Subject: RAID controller card for our next rack servers

We build rack servers that hold many disk drives, and we need a PCIe card that joins those drives into volumes the server sees as single disks. We expect to take 50,000 a year. Price matters, but this is a middle-range product: lost data costs us more than a dear card.

The card goes into a PCIe x8 slot as a full-height, half-length card: 167.65 x 111.15 mm, 1.57 mm thick at the contacts, with the standard full-height bracket. The next slot may be occupied, so parts may stand no more than 14.47 mm over the front and 2.67 mm over the back. A technician fits the card with the power off and one chassis screw. It needs four outside ports (SFF-8088) and two inside ports (SFF-8087), each with four drive lanes.

The slot gives 25 W at most, at 12 V. Our fans blow air of up to 40 °C at 2 m/s along the card, from its free end toward the bracket. Nothing in the product should need regular replacement. Everything you supply should weigh under 300 g.

We want at least 1.5 GB of write cache. Once the server has been told that data is written, it must survive a power cut of any length. Protection should be back within ten minutes of switching on. If a card dies, our technician must be able to move the saved data to a new card without soldering. Whatever doesn't fit on the card can go in a pocket beside it, 60 x 30 x 15 mm and open at one end.

People trip over cables, so any one outside cable must stand a straight pull of 40 N. The server must still meet EN 55032 class A for radio emissions with the card and all its cables in place.

# The design

**What the slot leaves free**

The slot fixes the board's outline, its thickness and the bracket. We can choose what stands in 14.47 mm over the front and 2.67 mm over the back. The heat load is about 22 W, which is 22 / 12 = 1.8 A. We expect 14 W of it in the RAID processor.

**Six ports and a cache on one board**

The outside ports set the layout. Two rows of plug guides, each 8.9 mm high, would need 17.8 mm before any walls, so the four ports stand in one row at 19.05 mm pitch. That row takes 3 x 19.05 + 15.2 = 72.4 mm of the 120 mm bracket.

The processor sits behind the ports. The two inside ports lie above it, near the top edge, with their mouths toward the free end. The cache fills the free end.

Memory soldered to the main board would be simpler, but saved data would then die with the card. The cache is therefore a separate board in a bought 244-contact socket. At 42 mm tall it can't stand upright, so it lies parallel to the card. Two latches hold it and lever it out by hand. The socket is 6.5 mm high, so it hides only the lowest 1.5 mm of the heat sink's fins from the air.

**Writes that outlive the power**

A battery that keeps the memory alive covers only a limited outage and needs replacing. We copy the cache to flash instead, and need power only for the copy. The cache board is to carry 2 GB of memory, its own controller, the flash and the charger, none of them in the model yet.

At an estimated 40 MB/s the copy takes 2,150 / 40 = 54 s. A 17 F capacitor pack, used from 4.8 V down to 1.8 V, gives ½ x 17 x (4.8² − 1.8²) = 168 J. At an estimated 1.9 W, and after converter losses, that lasts about 73 s. The pack is 52 x 26 x 13 mm and goes in the pocket, with a lead to the cache board.

**Cooling 14 W in 11 mm of height**

A fan would wear out, so the server's air must do the work. The heat sink is 56 x 54 x 11 mm, with 16 fins along the airflow. In aluminium 6063 it weighs about 34 g. The same shape in copper would weigh about 113 g and take the product from 255 g to about 334 g, over the limit.

The sink's top is 2.6 mm of chip, 0.45 mm of squeezed silicone pad and 11 mm of sink above the board: 14.05 mm.

**A clamp that torque can't change**

Plain screws would make the load on the chip depend on the technician's wrist. Here two shoulder screws stop on steel nuts, and springs under their heads press the sink down. Each spring has 0.7 mm wire, a 5.2 mm mean diameter and 3 active coils, so its rate is 80,000 x 0.7⁴ / (8 x 5.2³ x 3) = 5.7 N/mm. Compressed by 2.8 mm it gives 16 N, and the pair gives 32 N.

The nuts are staked into a stainless backplate with five pressed feet. Loose nuts would have to be held while the screws are turned. The feet keep the plate 1.75 mm off the board, which leaves room for the capacitors behind the processor. A 0.25 mm polycarbonate film insulates it. The whole stack is 0.25 + 1.5 + 0.8 = 2.55 mm high.

**Earthing the plugs and closing the rear wall**

Four separate port cages would need four seals and four bracket windows to line up. One zinc casting guides all four plugs, and its lip passes through one window. A ring of conductive foam, 3 mm thick, is squeezed between casting and bracket to 2.04 mm at the board and, because of the casting's draft, 2.28 mm at the top, or by 32 to 24%. In each mouth a stainless liner with twelve spring leaves earths the plug's shield.

A pulled plug loads the casting's latch windows, four M2 screws, the board and the bracket's two ears, and presses the bracket against the rear wall. With 40 N on the top port, the upper ear takes 33 N. The plug's axis runs 7.7 mm from the middle of that ear's sheet. If the slot and the foam took none of the tilt, the ear would see 33 x 7.7 / (8 x 0.86² / 6) = 258 MPa, which can make plain DC01 steel yield. The bracket is therefore made of HC340LA, which yields at 340 MPa or more. Before release the ears' tight bends and tapped collars must be tried in that steel.

**What 50,000 a year pays for**

- Both boards are ten-layer FR4, with ground planes beside the signal layers.
- The bracket, liners and brass inside-port shells come from progressive dies. The bracket has reliefs beside its ears, and the windows stay clear of the bends.
- The backplate is blanked and pressed, so its feet have sloped, rounded walls.
- The port casting needs draft, and all its mouths face one way so that one slide forms them.
- The sink is sawn from an extrusion, then cross-cut and milled for its springs.
- Nuts and shoulder screws are cold headed, and springs are coiled from music wire.
- Gasket, pad and film are cut on steel-rule dies.

We buy the processor, receptacles, cache socket with latches, capacitor pack, clips and standard screws.

**Putting it together**

1. Solder the parts to the main board, including the inside-port shells.
2. Snap the liners into the casting, set it over the outside receptacles and screw it on from the back.
3. Stake the nuts into the backplate, stick on the film and lay the plate on the board's back.
4. Fit pad, springs, screws and clips to the sink, then tighten both its screws together.
5. Push on the gasket, then the bracket, and drive the bracket's two screws.
6. Slide in the cache board and close its latches.

**Against the brief**

- Card outline, thickness and bracket: met, 167.65 x 111.15 x 1.57 mm and the standard's bracket.
- Height over the front: 14.05 mm at the fins, against 14.47. Over the back: 2.55 mm at the backplate, against 2.67. That leaves 0.42 and 0.12 mm for scatter, which isn't shown to be enough: the parts' tolerances must be added up and first samples measured.
- Four outside and two inside ports: all six are drawn, but their plug guides' sizes are estimates and need checking against real plugs. The processor must drive 6 x 4 = 24 lanes, which its choice has yet to show.
- One chassis screw: met, in the flange's one fork.
- Slot power: to be tested; we estimate 22 W.
- Cooling: to be tested. We estimate 89 °C at the processor in 40 °C air, against our own limit of 100 °C. The ports leave room for only 19 small vents in the bracket, about 110 mm², so most of the air must leave past the card's edges.
- Mass: met, 255 g with the pack, against 300 g.
- Cache size: to be tested. We plan 2 GB, but the cache board's chips aren't laid out yet.
- Surviving a power cut: to be tested. A pack that has lost a fifth of its capacity lasts about 58 s against the 54 s copy. This margin is thin, and it also decides whether the pack needs replacing. The pack must grow or the copy get faster, unless ageing data show that it keeps 54 / 73 = 74% of its capacity for the card's life.
- Protection within ten minutes: to be tested. Two 34 F cells charged in turn to 2.4 V at 0.5 A take 2 x 34 x 2.4 / 0.5 = 326 s, about 5.5 minutes. Until then, writes must be confirmed only from the disks.
- Moving saved data: the cache board comes out without tools; recovery on a new card is to be tested.
- Pocket: met, 52 x 26 x 13 mm in 60 x 30 x 15 mm.
- Cable pull of 40 N: to be tested; without help from the slot and the foam, the bracket's upper ear would see 258 MPa, and its steel yields at 340 MPa or more.
- Radio emissions: to be tested.
- Price: not costed.

Two more weak spots stay open. Behind the processor the backplate supports the board only near one corner, because capacitors stand in the middle, so the board's bow under 32 N must be measured, and another foot added if the chip's joints can't take it. And the sink's screws catch their threads while the sink still stands over 2 mm above its seat, so driving one fully home first would tilt it on the chip. The line needs a driver that turns both screws together.

design.py (build123d, millimetres) builds the pieces and their assembly, and ends with product, the parts list, where each made piece names the folder of its shop programs. Its other words: bodies: what moves as one, the first standing still; joins: how the copies of a body hold; joints: a tree, each at 0 in the pose drawn; after: joints that move first; holds_by: the pair that keeps a setting, or hand, or load; flexible: thin and springy; stops: copies that meet at the end of a range; followers: pushed along until they touch; cables: drawn only; order: each copy with the way it comes from, and how far; show: about six seconds of the product at work; stands: false if it is held, hung or bolted down; mounted: what a wall, door or bench holds; set: formed after fitting; comes_out: pulls right out; beside: lies by the product; pushed: stays until it is moved on; part_of: the larger machine; yearly: how many are made in a year; spec: the ratings, loads, sizes and flows of such a product; aside: pushed off its place meanwhile; tools: tool points with their payload.

FILE: design.py
"""PCIe x8 SAS RAID controller, full height, half length.

Card coordinates: x from the board's bracket edge to its free end, y from the finger tips to the top edge,
z from the board's back toward its components."""
from math import radians, sin, cos, tan

from build123d import *


# Main board: PCIe CEM add-in card
CARD_L, CARD_H, CARD_T = 167.65, 111.15, 1.57
EDGE_Y, TAB_Y, CORNER_R = 12.75, 4.5, 1.2
EAR_TAB_X, GUARD_X = 15, (33.35, 41.35)
FINGER_X, KEY_X, KEY_W, KEY_H = (45, 96.3), 57.15, 1.9, 8.4
BEVEL_DEPTH, BEVEL_ANGLE = 1.3, 20
RECESS_X, RECESS_W = 2, 81.8
HOLE_D = 3.2
EAR_HOLES = [(7.5, 9.35), (7.5, 99.6)]
TOOLING_HOLES = [(37.35, 10.8), (162.8, 16.7), (162.8, 106.4)]

# Bracket: PCIe CEM, full height
SHEET, BEND_R = 0.86, 0.5
BRACKET_X, BRACKET_Z, BRACKET_W, BRACKET_L = -1.9, 7.3, 18.42, 120  # outer face, centre line, width, length
FLANGE_Y, FLANGE_L, FLANGE_W, FLANGE_SHIFT = 104.86, 11.43, 19.05, 2.54
FORK_W, FORK_OUT, NOTCH_Z, NOTCH_DEPTH = 4.42, 5.08, (2.5, 5.6), 3.5
TONGUE_W, TONGUE_L, TONGUE_ANGLE = 10.2, 7.25, 5
EAR_W, EAR_X, RELIEF_W, RELIEF_Z, COLLAR_H = 8, 12, 1, 1, 1
VENT_AF, VENT_PITCH, VENT_COLUMN = 2.6, 3.9, 3.4
VENT_FIELDS = [(-0.4, 4), (94.8, 2)]  # first hole and holes in a column

# Cage for four SFF-8088 plugs
CAGE_Y, PORTS, PORT_PITCH = 54.4, 4, 19.05
CAGE_W, CAGE_H, CAGE_REAR, CAGE_WALL = 78.2, 11.4, 27.5, 1.2
LIP_X, LIP_W, LIP_PLAY = -5.5, 74.8, 0.35
RIM_X, RIM_T, RIM_H, APRON_T = 1, 2, 2.1, 0.8
GUIDE_W, GUIDE_H, GUIDE_R, FLOOR_X = 15.2, 8.9, 0.75, 12.5  # for a plug of 15 x 8.7
RIB_W, RIB_H = 1.2, 0.8  # SFF-8088 key, in the middle of the side away from the latch
ROOM_W, SILL_X, CLEAR_W, STAND_OFF = 16.2, 11.3, 72.4, 0.3  # it stands on its walls and a sill; the floor is clear of the board
HOOK_X, HOOK_PITCH, HOOK_WINDOW = -3.3, 9, (2, 2.6)
DRAFT, CORE_DRAFT, GUIDE_DRAFT = 1, 2, 0.25
PEG_X, PEG_D, PEG_L, PEG_HOLE = 18.5, 1.3, 1.4, 1.55
CAGE_PEGS = [(PEG_X, y) for y in (-38.1, 38.1)]
CAGE_SCREWS = [(x, y) for x in (9.6, 24.4) for y in (-38.7, 38.7)]
CAGE_THREAD, CAGE_SCREW_L, CAGE_SCREW_HOLE, CAGE_TAP_L, BOSS_D, BOSS_H = 2, 6, 2.2, 5.5, 4.6, 8
PORT_YS = [(k - (PORTS - 1) / 2) * PORT_PITCH for k in range(PORTS)]
GASKET_T = 3  # free thickness of the foam, squeezed by a third

# Spring liner of each mouth, which guides the plug and earths its shield
LINER_T, LINER_X, SEAM_W, SLIT_W = 0.12, 6.5, 1.6, 0.4
LEAF_X, LEAF_L, LEAF_W, LEAF_RISE, LEAF_Y = 1.5, 4.5, 1.6, 0.35, 4
BARB_X, BARB_L, BARB_W, BARB_RISE, BARB_WINDOW = 0.6, 1.3, 1.8, 0.45, (1.6, 2.6)
LINER_WINDOW = (HOOK_WINDOW[0] + 0.4, HOOK_WINDOW[1] + 0.4)

# Mini-SAS receptacles and the shells of the two SFF-8087 ports
SAS_PITCH, OUTER_CONTACTS, OUTER_PEGS, INNER_CONTACTS, INNER_PEGS = 0.8, 26, 12, 36, 16
SAS_FRONT, SAS_BACK, SAS_H, SAS_CARD_Z, SAS_TAIL = 4.5, 4, 6.5, 3.9, 1.4
INNER_PORTS = [(57, 77.6), (57, 99.6)]
SHELL_SPAN, LEG_XS, LEG_HOLE = 17.8, {1: (5.7, 9.1, 12.1), -1: (5.7, 9.1, 11.3)}, 1
SHELL_T, SHELL_H, SHELL_X, SHELL_TONGUE, LEG_W, LEG_L = 0.4, 7, (4.6, 15.5), (-2, 11), 0.7, 2.1
SHELL_HOOK_X, SHELL_HOOK_PITCH, CHEEK_X, CHEEK_H = 12.5, 7, 1.5, 6

# Backplate, its insulator and its boss nuts
PLATE_T, FILM_T, FILM_LAP = 0.8, 0.25, 0.4
FILM_WINDOW = (21, 21, 2)  # over the processor's capacitors
PLATE_OUTLINE = [(33, 66.6, 3.5), (33, 54, 3.5), (48.4, 54, 3), (48.4, 15, 3.5), (74.2, 15, 3.5), (74.2, 26.4, 3),
                 (94.3, 26.4, 1.8), (94.3, 29.6, 1.2), (105.8, 29.6, 4), (105.8, 43.2, 4), (94.3, 43.2, 2.5), (94.3, 66.6, 3.5)]
SINK_SCREWS = [(55.4, 21), (83, 60.5)]
CLOSED_FEET = [(40, 60.5), (99, 36.3)]
EDGE_FOOT, EDGE_FOOT_SIZE = (84.2, 26.4), (7.6, 9.6)
FOOT_D, FOOT_H, FOOT_SLOPE, FOOT_R = 7.5, 1.5, 45, 0.8
NUT_HEAD_D, NUT_HEAD_H, SINK_THREAD = 6.7, 0.6, 3
NUT_D, NUT_L, NUT_HOLE, NUT_LEAD, FILM_HOLE = 4.2, 3.5, 4.6, 0.7, 4.5
SHANK_D, STAKE_H = 5, 0.3  # knurled shank, staked flush into a countersink

# Processor, heat sink and sprung screws
CHIP_AT = tuple(sum(v) / 2 for v in zip(*SINK_SCREWS))
CHIP_W, CHIP_H, LID_W, SUBSTRATE_H, CHIP_WATTS = 27, 2.6, 24, 1.5, 14
PAD_W, PAD_T, PAD_SQUEEZE = 23, 0.5, 0.05
SINK_L, SINK_W, SINK_H, SINK_BASE, FINS, FIN_T = 56, 54, 11, 2, 16, 1
CUTS, CUT_PITCH, CUT_W = 4, 11, 1.5
SEAT_W, SEAT_DEPTH, SEAT_R, SINK_HOLE = 8, 12, 2, 4.3
SINK_HOLES = [(x - CHIP_AT[0], y - CHIP_AT[1]) for x, y in SINK_SCREWS]
SPRING_D, SPRING_WIRE, SPRING_COILS, SPRING_FREE, SPRING_L = 5.9, 0.7, 3, 9.3, 6.5
SHOULDER_D, SCREW_HEAD_D, SCREW_HEAD_H, SCREW_TIP_L, HEX_AF, HEX_DEPTH = 4, 6.5, 2, 4, 2.5, 1.4
CLIP_D, CLIP_T, GROOVE_D, GROOVE_W, GROOVE_Z = 7, 0.6, 3.2, 0.65, 0.9  # DIN 6799 clip and its groove
SINK_Z = CARD_T + CHIP_H + PAD_T - PAD_SQUEEZE
NUT_Z = -FILM_T - PLATE_T
SHOULDER_L = SINK_Z + SINK_BASE + SPRING_L - (NUT_Z + NUT_L)

# Cache socket and cache board: 244-contact mini-DIMM outline
SOCKET_AT, SOCKET_PEGS, SOCKET_PEG_D, SOCKET_HOLE = (109.3, 62.1), (-43.4, 2.2, 43.4), 2.3, 2.45
SOCKET_L, SOCKET_H, SOCKET_X, TOWER_X, TOWER_W = 96, 6.5, (-1.5, 8.5), 13.5, 8.5
CACHE_L, CACHE_H, CACHE_T, CACHE_X, CACHE_Z, CACHE_PLAY = 82, 42, 1, 3.5, 3.5, 0.1
CACHE_KEY, CACHE_KEY_W, CACHE_KEY_H, CACHE_BEVEL = SOCKET_PEGS[1], 1, 4, 0.3
CACHE_NOTCH_Y, CACHE_NOTCH_W, CACHE_NOTCH_DEPTH = 14, 4.4, 2.5
PIVOT_X, PIVOT_Y, PIVOT_D, LATCH_W, LATCH_T, LATCH_SWING = 5.5, 44, 1.5, 3, 3, 35
LATCH_OUTLINE = [(10.1, -1.5), (10.1, -5), (11.3, -5), (13.5, -2), (16, -2), (17, 4), (15, 4), (12, 1.5),  # hook and grip
                 (-2.5, 1.5), (-4.7, -1.5), (-4, -4.5), (-3.1, -5), (-3.1, -1.5)]  # ejector foot behind the cache board's edge
LATCH_FREE, FOOT_ROOM = 12, (6.2, 8.2)  # at that angle the hook is clear and the foot takes over

PACK_L, PACK_W, PACK_T, PACK_AT = 52, 26, 13, (50, 95)
LEAD_D, PLUG_SIZE, PLUG_AT = 4, (8.75, 5.7, 4.15), (72, 75)  # JST GH, six ways

BASE = (Align.CENTER, Align.CENTER, Align.MIN)
FROM_X = (Align.MIN, Align.CENTER)


def rounded(corners):
    """A polygon from (x, y) and (x, y, radius) corners."""
    with BuildSketch() as shape:
        Polygon(*[c[:2] for c in corners], align=None)
        for x, y, radius in (c for c in corners if len(c) == 3):
            fillet(shape.vertices().sort_by_distance((x, y, 0))[0], radius)
    return shape.face() if shape.face().normal_at().Z > 0 else -shape.face()


def bevel(x_range, thickness, depth):
    """The two wedges that the lead-in takes off a board's finger edge."""
    drop = depth * tan(radians(BEVEL_ANGLE))
    with BuildPart() as wedges:
        with BuildSketch(Plane.YZ.offset(x_range[0])):
            Polygon((0, 0), (depth, 0), (0, drop), align=None)
            Polygon((0, thickness), (0, thickness - drop), (depth, thickness), align=None)
        extrude(amount=x_range[1] - x_range[0])
    return wedges.part


def card_outline():
    low, high, r = CAGE_Y - RECESS_W / 2, CAGE_Y + RECESS_W / 2, CORNER_R
    with BuildSketch() as outline:
        add(rounded([(0, TAB_Y, 0.6), (EAR_TAB_X, TAB_Y, r), (EAR_TAB_X, EDGE_Y, r), (GUARD_X[0], EDGE_Y, r), (GUARD_X[0], TAB_Y, r),
                     (GUARD_X[1], TAB_Y, r), (GUARD_X[1], EDGE_Y, 1.8), (FINGER_X[0], EDGE_Y, 1.8), (FINGER_X[0], 0, 0.5),
                     (FINGER_X[1], 0, 0.5), (FINGER_X[1], EDGE_Y, 1.8), (CARD_L, EDGE_Y, r), (CARD_L, CARD_H, r), (0, CARD_H, r),
                     (0, high, 0.6), (RECESS_X, high, r), (RECESS_X, low, r), (0, low, 0.6)]))
        with Locations((KEY_X, 0)):
            SlotOverall(2 * KEY_H, KEY_W, rotation=90, mode=Mode.SUBTRACT)
    return outline.face()


def around(centre, places):
    return [(centre[0] + x, centre[1] + y) for x, y in places]


SHELL_LEGS = [(x, side * SHELL_SPAN / 2) for side, xs in LEG_XS.items() for x in xs]
OUTER_PORTS = [(PEG_X, CAGE_Y + y) for y in PORT_YS]
CARD_HOLES = {
    HOLE_D: EAR_HOLES + TOOLING_HOLES,
    CAGE_SCREW_HOLE: around((0, CAGE_Y), CAGE_SCREWS),
    PEG_HOLE: around((0, CAGE_Y), CAGE_PEGS) + [(x, y + side * pegs / 2) for ports, pegs in ((OUTER_PORTS, OUTER_PEGS), (INNER_PORTS, INNER_PEGS))
                                                for x, y in ports for side in (-1, 1)],
    LEG_HOLE: [leg for port in INNER_PORTS for leg in around(port, SHELL_LEGS)],
    NUT_HOLE: SINK_SCREWS,
    SOCKET_HOLE: around(SOCKET_AT, [(0, y) for y in SOCKET_PEGS]),
}


def make_main_board():
    with BuildPart() as board:
        with BuildSketch():
            add(card_outline())
            for diameter, places in CARD_HOLES.items():
                with Locations(*places):
                    Circle(diameter / 2, mode=Mode.SUBTRACT)
        extrude(amount=CARD_T)
        add(bevel(FINGER_X, CARD_T, BEVEL_DEPTH), mode=Mode.SUBTRACT)
    return board.part


def cache_outline():
    with BuildSketch() as outline:
        RectangleRounded(CACHE_L, CACHE_H, 0.5, align=(Align.CENTER, Align.MIN))
        with Locations((-CACHE_KEY, 0)):
            SlotOverall(2 * CACHE_KEY_H, CACHE_KEY_W, rotation=90, mode=Mode.SUBTRACT)
        with Locations((-CACHE_L / 2, CACHE_NOTCH_Y), (CACHE_L / 2, CACHE_NOTCH_Y)):
            RectangleRounded(2 * CACHE_NOTCH_DEPTH, CACHE_NOTCH_W, 0.5, mode=Mode.SUBTRACT)
    return outline.face()


def make_cache_board():
    with BuildPart() as board:
        extrude(cache_outline(), amount=CACHE_T)
        add(bevel((-CACHE_L / 2, CACHE_L / 2), CACHE_T, CACHE_BEVEL), mode=Mode.SUBTRACT)
    return board.part


# The bracket's outlines, as (z, y) on its face and (z, x) on its flange
BACK_Z, FRONT_Z = BRACKET_Z - BRACKET_W / 2, BRACKET_Z + BRACKET_W / 2
TIP_Y, NECK_Y, INNER_X = FLANGE_Y - BRACKET_L, FLANGE_Y - BRACKET_L + TONGUE_L, BRACKET_X + SHEET
SHOULDER_Y, HEAD_Y, HEAD_Z = NECK_Y + (BRACKET_W - TONGUE_W) / 2, FLANGE_Y - BEND_R, FRONT_Z - FLANGE_SHIFT
FORK_X, FORK_Z, FLANGE_X = BRACKET_X - FORK_OUT, HEAD_Z - FLANGE_W, INNER_X - FLANGE_L
EAR_YS = [(y - EAR_W / 2, y + EAR_W / 2) for _, y in EAR_HOLES]
TONGUE = [(BACK_Z, SHOULDER_Y, 1), (BRACKET_Z - TONGUE_W / 2, NECK_Y, 1), (BRACKET_Z - TONGUE_W / 2, TIP_Y, 1.9),
          (BRACKET_Z + TONGUE_W / 2, TIP_Y, 1.9), (BRACKET_Z + TONGUE_W / 2, NECK_Y, 1), (FRONT_Z, SHOULDER_Y, 1)]
NECK = [(FRONT_Z, HEAD_Y - 2 - FLANGE_SHIFT, 1), (HEAD_Z, HEAD_Y - 2, 1)]
FLANGE = [(HEAD_Z, FLANGE_X, 1.9), (NOTCH_Z[1], FLANGE_X, 0.5), (NOTCH_Z[1], FLANGE_X + NOTCH_DEPTH, 0.5),
          (NOTCH_Z[0], FLANGE_X + NOTCH_DEPTH, 0.5), (NOTCH_Z[0], FLANGE_X, 0.5), (FORK_Z, FLANGE_X, 0.8),
          (FORK_Z, FORK_X - FORK_W / 2, 0.5), (BACK_Z + FORK_W / 2, FORK_X - FORK_W / 2, 2.2), (BACK_Z + FORK_W / 2, FORK_X + FORK_W / 2, 2.2),
          (FORK_Z, FORK_X + FORK_W / 2, 0.5), (FORK_Z, BRACKET_X - BEND_R - 0.2, 0.5), (RELIEF_Z, BRACKET_X - BEND_R - 0.2)]
WINDOW_AT, WINDOW = (CARD_T + CAGE_H / 2, CAGE_Y), (CAGE_H + 2 * LIP_PLAY, LIP_W + 2 * LIP_PLAY, 0.5)
VENTS = [(BRACKET_Z + column * VENT_COLUMN, y + (k + column % 2 / 2) * VENT_PITCH)
         for y, count in VENT_FIELDS for column in range(-1, 3) for k in range(count)]
VENTS = [(z, y) for z, y in VENTS  # solid beside the ears' roots
         if z >= BRACKET_Z or not any(low < y < high for low, high in EAR_YS)]


def make_bracket():
    lean, turn = radians(TONGUE_ANGLE), BEND_R + SHEET
    with BuildPart() as bracket:
        with BuildSketch(Plane.XY.offset(FORK_Z)):  # section: tongue, face and top flange
            with BuildLine():
                x, y = BRACKET_X + SHEET / 2, FLANGE_Y + SHEET / 2
                FilletPolyline((x + TONGUE_L * sin(lean), NECK_Y - TONGUE_L * cos(lean)), (x, NECK_Y), (x, y), (FLANGE_X, y), radius=BEND_R + SHEET / 2)
                offset(amount=SHEET / 2)
            make_face()
        section = extrude(amount=FRONT_Z - FORK_Z, dir=(0, 0, 1), mode=Mode.PRIVATE)
        with BuildSketch(Plane((BRACKET_X - BEND_R, 0, 0), x_dir=(0, 0, 1), z_dir=(-1, 0, 0))):  # face
            add(rounded([*TONGUE, *NECK, (HEAD_Z, FLANGE_Y + SHEET), (RELIEF_Z, FLANGE_Y + SHEET), (RELIEF_Z, EAR_YS[1][0]), (BACK_Z, EAR_YS[1][0])]))
            with Locations(*[(BACK_Z, y) for _, y in EAR_HOLES]):
                RectangleRounded(2 * (RELIEF_Z - BACK_Z), EAR_W + 2 * RELIEF_W, 0.4, mode=Mode.SUBTRACT)
            with Locations(WINDOW_AT):
                RectangleRounded(*WINDOW, mode=Mode.SUBTRACT)
            with Locations(*VENTS):
                RegularPolygon(VENT_AF / 2, 6, major_radius=False, mode=Mode.SUBTRACT)
        extrude(amount=-3 * SHEET)
        with BuildSketch(Plane((0, FLANGE_Y, 0), x_dir=(0, 0, 1), z_dir=(0, 1, 0))):  # forked flange
            add(rounded([(HEAD_Z, BRACKET_X - BEND_R), *FLANGE, (RELIEF_Z, BRACKET_X - BEND_R)]))
        extrude(amount=SHEET)
        add(section, mode=Mode.INTERSECT)
        for x, y in EAR_HOLES:
            with BuildSketch(Plane.XZ.offset(-y)):
                add(rounded([(BRACKET_X, RELIEF_Z), (BRACKET_X, -SHEET, turn), (x, -SHEET), (x, 0), (INNER_X, 0, BEND_R), (INNER_X, RELIEF_Z)]))
            extrude(amount=EAR_W / 2, both=True)
            with BuildSketch():
                add(rounded([(x, y - EAR_W / 2), (EAR_X, y - EAR_W / 2, 1.2), (EAR_X, y + EAR_W / 2, 1.2), (x, y + EAR_W / 2)]))
            extrude(amount=-SHEET)
        with Locations(*[(x, y, -SHEET - COLLAR_H) for x, y in EAR_HOLES]):  # extruded collars, tapped M3
            Cylinder((3 + SHEET) / 2, COLLAR_H, align=BASE)
            Cylinder(3 / 2, COLLAR_H + SHEET, align=BASE, mode=Mode.SUBTRACT)
    return bracket.part


def mouths():
    """The four plug guides, open toward the bracket: each a seat for its liner, a throat behind it, and a key along the floor."""
    centres = [(y, CAGE_H / 2) for y in PORT_YS]
    with BuildPart() as guides:
        with BuildSketch(Plane.YZ.offset(LINER_X)), Locations(*centres):
            RectangleRounded(GUIDE_W, GUIDE_H, GUIDE_R)
        extrude(amount=FLOOR_X + 1 - LINER_X, taper=GUIDE_DRAFT)
        seat = 2 * (LINER_T + (LINER_X - LIP_X) * tan(radians(GUIDE_DRAFT)))
        with BuildSketch(Plane.YZ.offset(LIP_X)), Locations(*centres):
            RectangleRounded(GUIDE_W + seat, GUIDE_H + seat, GUIDE_R + seat / 2)
        extrude(amount=LINER_X - LIP_X, taper=GUIDE_DRAFT)
        with BuildSketch(Plane.YZ.offset(FLOOR_X + 1)), Locations(*[(y, z - GUIDE_H / 2) for y, z in centres]):
            RectangleRounded(RIB_W, 2 * RIB_H, 0.4)
        extrude(amount=LIP_X - FLOOR_X - 1, taper=GUIDE_DRAFT, mode=Mode.SUBTRACT)
    return guides.part


def bays():
    """The four rooms for the receptacles and the relief under the floor, open toward the board."""
    with BuildPart() as rooms:
        with BuildSketch():
            with Locations(*[(FLOOR_X, y) for y in PORT_YS]):
                RectangleRounded(CAGE_REAR - CAGE_WALL - FLOOR_X, ROOM_W, 0.8, align=FROM_X)
        extrude(amount=CAGE_H - CAGE_WALL, taper=CORE_DRAFT)
        fillet(rooms.edges().group_by(Axis.Z)[-1], 0.3)
        with BuildSketch(), Locations((RIM_X + APRON_T, 0)):
            Rectangle(SILL_X - RIM_X - APRON_T, CLEAR_W, align=FROM_X)
        extrude(amount=STAND_OFF, taper=30)
    return rooms.part


def cage_casting():
    with BuildPart() as cage:
        for x0, x1, width, height in ((LIP_X, RIM_X + 1, LIP_W, CAGE_H), (RIM_X + 0.5, CAGE_REAR, CAGE_W - 0.4, CAGE_H),
                                      (RIM_X, RIM_X + RIM_T, CAGE_W, CAGE_H + RIM_H), (RIM_X, RIM_X + APRON_T, CAGE_W, -RIM_H)):
            with BuildSketch(), Locations((x0, 0)):  # lip, body, gasket rim and its apron
                Rectangle(x1 - x0, width, align=FROM_X)
            extrude(amount=height, taper=DRAFT)
        with BuildSketch(), Locations(*CAGE_SCREWS):
            Circle(BOSS_D / 2)
        extrude(amount=BOSS_H, taper=DRAFT)
        with BuildSketch(), Locations(*CAGE_PEGS):
            Circle(PEG_D / 2)
        extrude(amount=-PEG_L, taper=CORE_DRAFT)
        add([mouths(), bays()], mode=Mode.SUBTRACT)
        with BuildSketch(Plane.XY.offset(CAGE_H)):  # windows for the plugs' hooks and, under the gasket, for the liners' barbs
            with Locations(*[(HOOK_X, y) for y in PORT_YS]), GridLocations(0, HOOK_PITCH, 1, 2):
                RectangleRounded(*HOOK_WINDOW, 0.4)
            with Locations(*[(BARB_X - BARB_L / 2, y) for y in PORT_YS]):
                RectangleRounded(*BARB_WINDOW, 0.3)
        extrude(amount=-2, taper=CORE_DRAFT, mode=Mode.SUBTRACT)
    return cage.part


def make_port_cage():
    with BuildPart() as cage:
        add(cage_casting())
        with Locations(*CAGE_SCREWS):
            Cylinder(CAGE_THREAD / 2, CAGE_TAP_L, align=BASE, mode=Mode.SUBTRACT)
    return cage.part


def leaf(length, width, rise):
    """A tongue of the liner, from its root."""
    with BuildPart() as tongue:
        with BuildSketch(Plane.XZ):
            Polygon((0, 0), (length, rise), (length, rise + LINER_T), (0, LINER_T), align=None)
        extrude(amount=width / 2, both=True)
    return tongue.part

def make_port_liner():
    walls = [Rot(turn, 0, 0) * Pos(LEAF_X, y, across / 2) for turn, across, ys in  # a pair of leaves at each
             ((0, GUIDE_H, (-LEAF_Y, LEAF_Y)), (180, GUIDE_H, (-LEAF_Y, LEAF_Y)), (90, GUIDE_W, (0,)), (270, GUIDE_W, (0,))) for y in ys]
    finger, barb = leaf(LEAF_L, LEAF_W, -LEAF_RISE), leaf(-BARB_L, BARB_W, BARB_RISE)
    with BuildPart() as liner:
        with BuildSketch(Plane.YZ.offset(LIP_X)):
            RectangleRounded(GUIDE_W + 2 * LINER_T, GUIDE_H + 2 * LINER_T, GUIDE_R + LINER_T)
            RectangleRounded(GUIDE_W, GUIDE_H, GUIDE_R, mode=Mode.SUBTRACT)
            with Locations((0, -GUIDE_H / 2)):
                Rectangle(SEAM_W, 1, mode=Mode.SUBTRACT)
        extrude(amount=LINER_X - LIP_X)
        with Locations(*walls):
            Box(LINER_X, 2 * LEAF_W + 3 * SLIT_W, 1, align=(*FROM_X, Align.CENTER), mode=Mode.SUBTRACT)
            with GridLocations(0, LEAF_W + SLIT_W, 1, 2):
                add(finger)
        with Locations((HOOK_X, 0, GUIDE_H / 2)), GridLocations(0, HOOK_PITCH, 1, 2):
            Box(*LINER_WINDOW, 1, mode=Mode.SUBTRACT)
        with Locations((BARB_X, 0, GUIDE_H / 2)):
            Box(BARB_L + SLIT_W, BARB_W + 2 * SLIT_W, 1, align=(Align.MAX, Align.CENTER, Align.CENTER), mode=Mode.SUBTRACT)
            add(barb)
    return liner.part


def make_gasket():
    with BuildPart() as gasket:
        with BuildSketch():
            RectangleRounded(CAGE_H + 2 * RIM_H, CAGE_W, 1)
            RectangleRounded(CAGE_H, LIP_W, 0.5, mode=Mode.SUBTRACT)
        extrude(amount=GASKET_T / 2, both=True)
    return gasket.part


def make_receptacle(contacts, pegs):
    """Right-angle mini-SAS receptacle, mouth toward +x."""
    row = contacts // 2
    with BuildPart() as body:
        with Locations((-SAS_BACK, 0)):
            Box(SAS_BACK + SAS_FRONT, pegs + PEG_D, SAS_H, align=(*FROM_X, Align.MIN))
        with Locations((SAS_FRONT, 0, SAS_CARD_Z)):
            Box(2 * SAS_FRONT, (row + 1) * SAS_PITCH, 1.2, mode=Mode.SUBTRACT)
        with Locations((-SAS_BACK - SAS_TAIL / 2, 0)), GridLocations(0, SAS_PITCH, 1, row):
            Box(SAS_TAIL, 0.25, 0.25, align=BASE)
        with Locations((0, 0, -1)), GridLocations(0, pegs, 1, 2):
            Cylinder(PEG_D / 2, 1, align=BASE)
    return body.part


def make_port_shell():
    outer, inner = (SHELL_SPAN + SHELL_T) / 2, (SHELL_SPAN - SHELL_T) / 2
    with BuildPart() as shell:
        with BuildSketch(Plane.YZ.offset(SHELL_X[0])):
            add(rounded([(-outer, 0), (-outer, SHELL_H + SHELL_T, 2 * SHELL_T), (outer, SHELL_H + SHELL_T, 2 * SHELL_T), (outer, 0),
                         (inner, 0), (inner, SHELL_H, SHELL_T), (-inner, SHELL_H, SHELL_T), (-inner, 0)]))
        extrude(amount=SHELL_X[1] - SHELL_X[0])
        with BuildSketch(Plane.XY.offset(SHELL_H)), Locations((SHELL_TONGUE[0], 0)):  # tongue over the receptacle
            RectangleRounded(SHELL_X[0] + 1 - SHELL_TONGUE[0], SHELL_TONGUE[1], 0.5, align=FROM_X)
        extrude(amount=SHELL_T)
        with Locations((CHEEK_X, 0)), GridLocations(0, SHELL_SPAN, 1, 2):  # cheeks against the receptacle's ends
            Box(SHELL_X[0] - CHEEK_X, SHELL_T, CHEEK_H, align=(*FROM_X, Align.MIN))
        with Locations((SHELL_HOOK_X, 0, SHELL_H)), GridLocations(0, SHELL_HOOK_PITCH, 1, 2):
            Box(*HOOK_WINDOW, SHELL_T, align=BASE, mode=Mode.SUBTRACT)
        with Locations(*[(x, y, -LEG_L) for x, y in SHELL_LEGS]):
            Box(LEG_W, SHELL_T, LEG_L, align=BASE)
    return shell.part


def footed(level):
    """All that lies behind one face of the backplate; level is that face's distance from the plate's outer face."""
    z, grow = level - PLATE_T - FOOT_H, level * tan(radians(FOOT_SLOPE / 2))
    with BuildPart() as form:
        with Locations((*CHIP_AT, z - 10)):
            Box(100, 80, 10, align=BASE)
        spread = grow + FOOT_H / tan(radians(FOOT_SLOPE))
        with Locations(*[(*at, z) for at in SINK_SCREWS + CLOSED_FEET]):
            Cone(FOOT_D / 2 + spread, FOOT_D / 2 + grow, FOOT_H, align=BASE)
        with BuildSketch(Plane.XY.offset(z)), Locations(EDGE_FOOT):
            RectangleRounded(EDGE_FOOT_SIZE[0] + 2 * spread, EDGE_FOOT_SIZE[1] + 2 * spread, 1.2 + spread)
        foot = extrude(amount=FOOT_H, mode=Mode.PRIVATE)
        add(foot.solid().draft(foot.faces().sort_by(Axis.Z)[1:-1], Plane.XY.offset(z), 90 - FOOT_SLOPE))
        fillet(form.edges().group_by(Axis.Z)[-1], FOOT_R + level)
        flat = form.faces().filter_by(Plane.XY).group_by(Axis.Z)[1][0]
        fillet([edge for wire in flat.inner_wires() for edge in wire.edges()], FOOT_R + PLATE_T - level)
    return form.part


def make_backplate():
    with BuildPart() as plate:
        with BuildSketch():
            add(rounded(PLATE_OUTLINE))
        extrude(amount=-5)
        add(footed(PLATE_T), mode=Mode.INTERSECT)
        add(footed(0), mode=Mode.SUBTRACT)
        with Locations(*SINK_SCREWS):
            CounterSinkHole(SHANK_D / 2, SHANK_D / 2 + STAKE_H, counter_sink_angle=90)
    return plate.part


def make_insulator():
    with BuildPart() as film:
        with BuildSketch():
            add(rounded(PLATE_OUTLINE))
            offset(amount=FILM_LAP)
            with Locations(CHIP_AT):
                RectangleRounded(*FILM_WINDOW, mode=Mode.SUBTRACT)
            with Locations(*SINK_SCREWS):
                Circle(FILM_HOLE / 2, mode=Mode.SUBTRACT)
        extrude(amount=FILM_T)
    return film.part


def make_boss_nut(flare=STAKE_H, shank_l=PLATE_T):
    with BuildPart() as nut:
        Cylinder(NUT_D / 2, NUT_L, align=BASE)
        Cylinder(SHANK_D / 2, shank_l, align=BASE)
        if flare:
            with Locations((0, 0, shank_l - flare)):
                Cone(SHANK_D / 2, SHANK_D / 2 + flare, flare, align=BASE)
        with Locations((0, 0, -NUT_HEAD_H)):
            Cylinder(NUT_HEAD_D / 2, NUT_HEAD_H, align=BASE)
        fillet(nut.edges().group_by(Axis.Z)[0], 0.2)
        with Locations((0, 0, NUT_L)):
            CounterBoreHole(SINK_THREAD / 2, SINK_THREAD / 2 + 0.05, NUT_LEAD)
    return nut.part


def make_processor():
    with BuildPart() as chip:
        Box(CHIP_W, CHIP_W, SUBSTRATE_H, align=BASE)
        with BuildSketch():
            RectangleRounded(LID_W, LID_W, 1)
        extrude(amount=CHIP_H)
    return chip.part


def make_thermal_pad():
    with BuildPart() as pad:
        with BuildSketch():
            RectangleRounded(PAD_W, PAD_W, 1)
        extrude(amount=PAD_T)
    return pad.part


def sink_section():
    with BuildSketch() as section:
        Rectangle(SINK_W, SINK_BASE, align=(Align.CENTER, Align.MIN))
        with GridLocations((SINK_W - FIN_T) / (FINS - 1), 0, FINS, 1):
            Rectangle(FIN_T, SINK_H, align=(Align.CENTER, Align.MIN))
        fillet(section.vertices().group_by(Axis.Y)[1] + section.vertices().group_by(Axis.Y)[2], 0.4)
    return section.face()


def make_heat_sink():
    with BuildPart() as sink:
        extrude(Plane.YZ * sink_section(), amount=SINK_L / 2, both=True)
        with BuildSketch(Plane.XY.offset(SINK_BASE)):
            with GridLocations(CUT_PITCH, 0, CUTS, 1):  # cross cuts
                Rectangle(CUT_W, SINK_W)
            with Locations(*[(x, SINK_W / 2 * y / abs(y)) for x, y in SINK_HOLES]):  # spring seats
                RectangleRounded(SEAT_W, 2 * SEAT_DEPTH, SEAT_R)
        extrude(amount=SINK_H, mode=Mode.SUBTRACT)
        with Locations(*SINK_HOLES):
            Hole(SINK_HOLE / 2)
    return sink.part


def make_sink_spring():
    with BuildPart() as spring:
        Cylinder(SPRING_D / 2, SPRING_L, align=BASE)
        Hole(SPRING_D / 2 - SPRING_WIRE)
    return spring.part


def make_shoulder_screw():
    with BuildPart() as screw:
        with BuildSketch(Plane.XZ):
            top = SHOULDER_L + SCREW_HEAD_H
            add(rounded([(0, -SCREW_TIP_L), (SINK_THREAD / 2, -SCREW_TIP_L), (SINK_THREAD / 2, 0), (SHOULDER_D / 2, 0), (SHOULDER_D / 2, SHOULDER_L, 0.2),
                         (SCREW_HEAD_D / 2, SHOULDER_L), (SCREW_HEAD_D / 2, top, 0.4), (0, top)]))
        revolve(axis=Axis.Z)
        chamfer(screw.edges().group_by(Axis.Z)[0], 0.3)
        with BuildSketch(Plane.XY.offset(GROOVE_Z)):
            Circle(SHOULDER_D)
            Circle(GROOVE_D / 2, mode=Mode.SUBTRACT)
        extrude(amount=GROOVE_W, mode=Mode.SUBTRACT)
        with BuildSketch(Plane.XY.offset(top)):
            RegularPolygon(HEX_AF / 2, 6, major_radius=False)
        extrude(amount=-HEX_DEPTH, mode=Mode.SUBTRACT)
    return screw.part


def make_screw_clip():
    with BuildPart() as clip:
        with BuildSketch():
            Circle(CLIP_D / 2)
            Circle(GROOVE_D / 2, mode=Mode.SUBTRACT)
            Rectangle(CLIP_D, 2.7, align=FROM_X, mode=Mode.SUBTRACT)
        extrude(amount=CLIP_T)
    return clip.part


def make_pan_screw(thread, length, head_d, head_h):
    with BuildPart() as screw:
        Cylinder(head_d / 2, head_h, align=BASE)
        fillet(screw.edges().group_by(Axis.Z)[-1], head_h / 2)
        with Locations((0, 0, -length)):
            Cylinder(thread / 2, length, align=BASE)
        chamfer(screw.edges().group_by(Axis.Z)[0], 0.12 * thread)
        with BuildSketch(Plane.XY.offset(head_h)):  # cross recess
            Rectangle(0.6 * head_d, 0.15 * head_d)
            Rectangle(0.15 * head_d, 0.6 * head_d)
        extrude(amount=-0.6 * head_h, mode=Mode.SUBTRACT)
    return screw.part


def make_cache_socket():
    slot_z = CACHE_Z + CACHE_T / 2
    with BuildPart() as socket:
        with BuildSketch():
            with Locations((SOCKET_X[0], 0)):
                Rectangle(SOCKET_X[1] - SOCKET_X[0], SOCKET_L, align=FROM_X)
                with GridLocations(0, SOCKET_L - TOWER_W, 1, 2):
                    Rectangle(TOWER_X - SOCKET_X[0], TOWER_W, align=FROM_X)
        extrude(amount=SOCKET_H)
        with BuildSketch(Plane.XY.offset(slot_z)):  # slot and key
            with Locations((CACHE_X, 0)):
                Rectangle(CACHE_H, CACHE_L + 2 * CACHE_PLAY, align=FROM_X)
            with Locations((CACHE_X, CACHE_KEY)):
                Rectangle(CACHE_KEY_H - CACHE_KEY_W, CACHE_KEY_W - CACHE_PLAY, align=FROM_X, mode=Mode.SUBTRACT)
        extrude(amount=(CACHE_T + CACHE_PLAY) / 2, both=True, mode=Mode.SUBTRACT)
        with BuildSketch(Plane.XY.offset(slot_z)):  # latch pockets round their pivots
            with Locations((PIVOT_X, PIVOT_Y)):
                Circle(LATCH_W / 2 + CACHE_PLAY)
                with PolarLocations(0, 2, 0, LATCH_SWING, endpoint=True):
                    Rectangle(TOWER_X, LATCH_W, align=FROM_X)
                with Locations((1, LATCH_W / 2 + CACHE_PLAY)):
                    Rectangle(*FOOT_ROOM, align=Align.MAX)
                Circle(PIVOT_D / 2, mode=Mode.SUBTRACT)
            mirror(about=Plane.XZ)
        extrude(amount=(LATCH_T + CACHE_PLAY) / 2, both=True, mode=Mode.SUBTRACT)
        with BuildSketch(), Locations(*[(0, y) for y in SOCKET_PEGS]):
            Circle(SOCKET_PEG_D / 2)
        extrude(amount=-CARD_T - 0.5)
        fillet(socket.edges().group_by(Axis.Z)[0], 0.5)
    return socket.part


def make_cache_latch():
    with BuildPart() as latch:
        with BuildSketch():
            Polygon(*LATCH_OUTLINE, align=None)
            Circle((PIVOT_D + CACHE_PLAY) / 2, mode=Mode.SUBTRACT)
        extrude(amount=LATCH_T / 2, both=True)
    return latch.part


def make_capacitor_pack():
    with BuildPart() as pack:
        with BuildSketch(Plane.XZ), Locations((0, PACK_T / 2)):  # two cells in a sleeve
            SlotOverall(PACK_W, PACK_T)
        extrude(amount=PACK_L / 2, both=True)
        fillet(pack.edges().group_by(Axis.Y)[0] + pack.edges().group_by(Axis.Y)[-1], 1)
    return pack.part


def make_pack_plug():
    with BuildPart() as plug:
        Box(*PLUG_SIZE, align=BASE)
    return plug.part


POSE = Pos(0, 0, FRONT_Z) * Rot(0, 180, 0)
FRONT = POSE * Pos(0, 0, CARD_T)
SOCKET = FRONT * Pos(*SOCKET_AT)
PIVOTS = [SOCKET * Pos(PIVOT_X, side * PIVOT_Y, CACHE_Z + CACHE_T / 2) for side in (1, -1)]

if __name__ == "__main__":
    outer_receptacle, inner_receptacle = make_receptacle(OUTER_CONTACTS, OUTER_PEGS), make_receptacle(INNER_CONTACTS, INNER_PEGS)
    shell, latch, nut, spring, shoulder_screw = make_port_shell(), make_cache_latch(), make_boss_nut(), make_sink_spring(), make_shoulder_screw()
    liner, clip = make_port_liner(), make_screw_clip()
    cage_screw, bracket_screw = make_pan_screw(CAGE_THREAD, CAGE_SCREW_L, 3.5, 1.3), make_pan_screw(3, 4, 5.6, 2.4)
    assembly = Compound(children=[
        POSE * make_main_board(),  # Main board-1
        POSE * make_bracket(),  # Bracket-1
        *[FRONT * Pos(*at) * bracket_screw for at in EAR_HOLES],  # Bracket screw
        FRONT * Pos(0, CAGE_Y) * make_port_cage(),  # Port cage-1
        *[FRONT * Pos(0, CAGE_Y + y, CAGE_H / 2) * liner for y in PORT_YS],  # Port liner
        *[POSE * Pos(x, CAGE_Y + y) * Rot(180, 0, 0) * cage_screw for x, y in CAGE_SCREWS],  # Cage screw
        FRONT * Pos((INNER_X + RIM_X) / 2, CAGE_Y, CAGE_H / 2) * Rot(0, 90, 0) * make_gasket(),  # Gasket-1
        *[FRONT * Pos(*at) * Rot(0, 0, 180) * outer_receptacle for at in OUTER_PORTS],  # Outside receptacle
        *[FRONT * Pos(*at) * inner_receptacle for at in INNER_PORTS],  # Inside receptacle
        *[FRONT * Pos(*at) * shell for at in INNER_PORTS],  # Port shell
        POSE * Pos(0, 0, -FILM_T) * make_backplate(),  # Backplate-1
        POSE * Pos(0, 0, -FILM_T) * make_insulator(),  # Insulator-1
        *[POSE * Pos(*at, NUT_Z) * nut for at in SINK_SCREWS],  # Boss nut
        FRONT * Pos(*CHIP_AT) * make_processor(),  # Processor-1
        POSE * Pos(*CHIP_AT, SINK_Z - PAD_T) * make_thermal_pad(),  # Thermal pad-1
        POSE * Pos(*CHIP_AT, SINK_Z) * make_heat_sink(),  # Heat sink-1
        *[POSE * Pos(*at, SINK_Z + SINK_BASE) * spring for at in SINK_SCREWS],  # Sink spring
        *[POSE * Pos(*at, NUT_Z + NUT_L) * shoulder_screw for at in SINK_SCREWS],  # Shoulder screw
        *[POSE * Pos(*at, NUT_Z + NUT_L + GROOVE_Z) * clip for at in SINK_SCREWS],  # Screw clip
        SOCKET * make_cache_socket(),  # Cache socket-1
        PIVOTS[0] * latch,  # Cache latch-1
        PIVOTS[1] * Rot(180, 0, 0) * latch,  # Cache latch-2
        SOCKET * Pos(CACHE_X, 0, CACHE_Z) * Rot(0, 0, -90) * make_cache_board(),  # Cache board-1
        Pos(*PACK_AT) * make_capacitor_pack(),  # Capacitor pack-1
        Pos(*PLUG_AT) * make_pack_plug(),  # Pack plug-1
    ])


def copies(name, count):
    return [f"{name}-{k + 1}" for k in range(count)]


def thread(male, diameter, pitch, start, end):
    return {"male": male, "d": diameter, "pitch": pitch, "from": start, "to": end}


SOCKET_UNIT = "right-angle mini-DIMM socket, 244 contacts, with two detented latches"
SOLDERED = ["Processor-1", *copies("Outside receptacle", PORTS), *copies("Inside receptacle", 2)]
LATCHES = {"upper latch": LATCH_SWING, "lower latch": LATCH_SWING}
PACK = ["Capacitor pack-1", "Pack plug-1"]
UP, DOWN = [0, 0, 1], [0, 0, -1]

product = {
    "name": "PCIe x8 SAS RAID controller card",
    "yearly": 50000,
    "pieces": {
        "Main board": {"folder": "main_board", "material": "FR4", "finish": "#14532d plastic"},
        "Cache board": {"folder": "cache_board", "material": "FR4", "finish": "#14532d plastic"},
        "Bracket": {"folder": "bracket", "material": "steel HC340LA", "finish": "nickel"},
        "Port cage": {"folder": "port_cage", "material": "zinc", "finish": "nickel"},
        "Port liner": {"folder": "port_liner", "material": "stainless spring steel 301", "finish": "stainless steel", "flexible": True},
        "Gasket": {"folder": "gasket", "material": "foam", "finish": "#2b211c rubber"},
        "Port shell": {"folder": "port_shell", "material": "brass C260", "finish": "tin"},
        "Backplate": {"folder": "backplate", "material": "stainless steel 304", "finish": "stainless steel"},
        "Insulator": {"folder": "insulator", "material": "PC V0", "finish": "black plastic"},
        "Boss nut": {"folder": "boss_nut", "material": "cold-heading steel C10C", "finish": "nickel", "set": True,
                     "threads": [thread(False, SINK_THREAD, 0.5, [0, 0, NUT_L - NUT_LEAD], [0, 0, -NUT_HEAD_H])]},
        "Shoulder screw": {"folder": "shoulder_screw", "material": "cold-heading steel C10C", "finish": "blackened steel",
                           "threads": [thread(True, SINK_THREAD, 0.5, [0, 0, -0.5], [0, 0, -SCREW_TIP_L])]},
        "Sink spring": {"folder": "sink_spring", "material": "spring steel", "finish": "steel"},
        "Heat sink": {"folder": "heat_sink", "material": "aluminium 6063-T6", "finish": "aluminium"},
        "Thermal pad": {"folder": "thermal_pad", "material": "silicone", "finish": "grey rubber"},
        "Processor": {"bought": f"RAID processor chip {CHIP_WATTS} W, BGA-676 27 x 27", "finish": "nickel", "grams": 7},
        "Outside receptacle": {"bought": "mini-SAS receptacle SFF-8088, 26 contacts, right angle", "finish": "black plastic", "grams": 1.2},
        "Inside receptacle": {"bought": "mini-SAS receptacle SFF-8087, 36 contacts, right angle", "finish": "black plastic", "grams": 1.6},
        "Cache socket": {"bought": SOCKET_UNIT, "finish": "black plastic", "grams": 11},
        "Cache latch": {"bought": SOCKET_UNIT, "finish": "#e8dfc0 plastic", "grams": 0.3},
        "Capacitor pack": {"bought": "supercapacitor pack 17 F 5.4 V, with centre tap, thermistor and lead", "finish": "black plastic", "grams": 22},
        "Pack plug": {"bought": "plug JST GHR-06V-S, on the pack's lead", "finish": "white plastic", "grams": 0.2},
        "Screw clip": {"bought": f"DIN6799 {GROOVE_D}", "flexible": True},
        "Bracket screw": {"bought": "ISO7045 M3x4"},  # with locking patch
        "Cage screw": {"bought": "pan head screw M2x6, JIS B 1111, with locking patch", "finish": "zinc steel", "material": "steel", "grams": 0.2,
                       "threads": [thread(True, CAGE_THREAD, 0.4, [0, 0, 0], [0, 0, -CAGE_SCREW_L])]},
    },
    "bodies": {"card": ["Main board-1"], "upper latch": ["Cache latch-1"], "lower latch": ["Cache latch-2"], "cache": ["Cache board-1"]},
    "joins": [
        *[[name, "Main board-1", "solder"] for name in (*SOLDERED, "Cache socket-1", *copies("Port shell", 2))],
        *[[name, "Backplate-1", "stake"] for name in copies("Boss nut", 2)],
        *[[name, "Port cage-1", "snap"] for name in copies("Port liner", PORTS)],
        ["Insulator-1", "Backplate-1", "glue"],  # with adhesive at the feet only
        ["Thermal pad-1", "Heat sink-1", "glue"],  # self-adhesive on that side only
    ],
    "joints": [
        *[{"name": name, "type": "hinge", "on": "card", "moves": name, "at": list(pivot.position), "axis": axis, "range": [0, LATCH_SWING],
           "after": {other: LATCH_FREE}, "holds_by": ["Cache socket-1", copy]}  # the two open together
          for name, other, pivot, axis, copy in zip(LATCHES, reversed(LATCHES), PIVOTS, (DOWN, UP), copies("Cache latch", 2))],
        {"name": "cache", "type": "slide", "on": "card", "moves": "cache", "at": list(SOCKET.position), "axis": [-1, 0, 0], "range": [0, 40],
         "after": LATCHES, "comes_out": True},
    ],
    "stops": [
        *[{"joint": name, "at": at, "between": [copy, "Cache socket-1"]} for name, copy in zip(LATCHES, copies("Cache latch", 2)) for at in (0, LATCH_SWING)],
        {"joint": "cache", "at": 0, "between": ["Cache board-1", "Cache socket-1"]},
    ],
    "followers": [{"joint": "cache", "between": ["Cache board-1", *copies("Cache latch", 2)], "pushed": True}],
    "cables": [{"d": LEAD_D, "finish": "black rubber", "through": [
        ["card", [PACK_AT[0], PACK_AT[1] - PACK_L / 2, PACK_T / 2], [0, -1, 0]], ["card", [(PACK_AT[0] + PLUG_AT[0]) / 2, 0, LEAD_D / 2], [1, 0, 0]],
        ["card", [PLUG_AT[0], PLUG_AT[1] - PLUG_SIZE[1] / 2, PLUG_SIZE[2] / 2], [0, 1, 0]]]}],

    "order": [
        {"put": ["Main board-1"]},
        {"put": SOLDERED, "from": DOWN, "travel": 15},
        {"put": ["Cache socket-1", *copies("Cache latch", 2)], "from": DOWN, "travel": 15},
        {"put": copies("Port shell", 2), "from": DOWN, "travel": 15},
        {"group": "cage", "steps": [{"put": ["Port cage-1"]}, {"put": copies("Port liner", PORTS), "from": [1, 0, 0], "travel": 15}]},
        {"put": ["@cage"], "from": DOWN, "travel": 20},
        {"put": copies("Cage screw", 4), "from": UP, "travel": 12},
        {"group": "plate", "steps": [{"put": ["Backplate-1"]}, {"put": copies("Boss nut", 2), "from": UP, "travel": 10},
                                     {"put": ["Insulator-1"], "from": DOWN, "travel": 10}]},
        {"put": ["@plate"], "from": UP, "travel": 15},
        {"group": "sink", "steps": [{"put": ["Heat sink-1"]}, {"put": ["Thermal pad-1"], "from": UP, "travel": 10},
                                    {"put": copies("Sink spring", 2), "from": DOWN, "travel": 15},
                                    {"put": copies("Shoulder screw", 2), "from": DOWN, "travel": 25},
                                    {"put": copies("Screw clip", 2), "from": [1, 0, 0], "travel": 8}]},
        {"put": ["@sink"], "from": DOWN, "travel": 20},
        {"put": ["Gasket-1"], "from": [1, 0, 0], "travel": 15},
        {"put": ["Bracket-1"], "from": [1, 0, 0], "travel": 25},
        {"put": copies("Bracket screw", 2), "from": DOWN, "travel": 20},
        {"put": ["Cache board-1"], "from": [-1, 0, 0], "travel": 65,
         "aside": {"Cache latch-1": [0, 3, 0], "Cache latch-2": [0, -3, 0]}},  # the latches swing open on their pivots
        {"put": PACK, "from": UP, "travel": 20},
    ],
    "show": [
        {"move": LATCHES, "seconds": 0.8},
        {"move": {"cache": 40}, "seconds": 1.4},
        {"move": {"cache": 3}, "seconds": 1.2},
        {"move": {"cache": 0, **dict.fromkeys(LATCHES, LATCH_FREE)}, "seconds": 0.6},
        {"move": dict.fromkeys(LATCHES, 0), "seconds": 0.4},
        {"light": True, "seconds": 1.6},
    ],
    "stands": False,
    "mounted": ["Bracket-1"],
    "beside": PACK,
    "part_of": "server",
    "spec": {
        "mates": [["Main board-1", "PCIe card"], ["Bracket-1", "PCIe bracket"],
                  ["Port cage-1", "SFF-8088"], ["Port shell-1", "SFF-8087"]],  # the sizes of their plug guides are estimates
        "swap": {"pull": [0, 1, 0], "grip": "Main board-1", "tools": True},  # once out of the slot, its cage is drawn back out of the rear wall
        "air": {"in": [-1, 0, 0], "watts": 22, "rise": 15, "m_s": 2},  # the server's fans
        "volts": 12,
        "watts": 22,
        "grams": 255,
    },
}
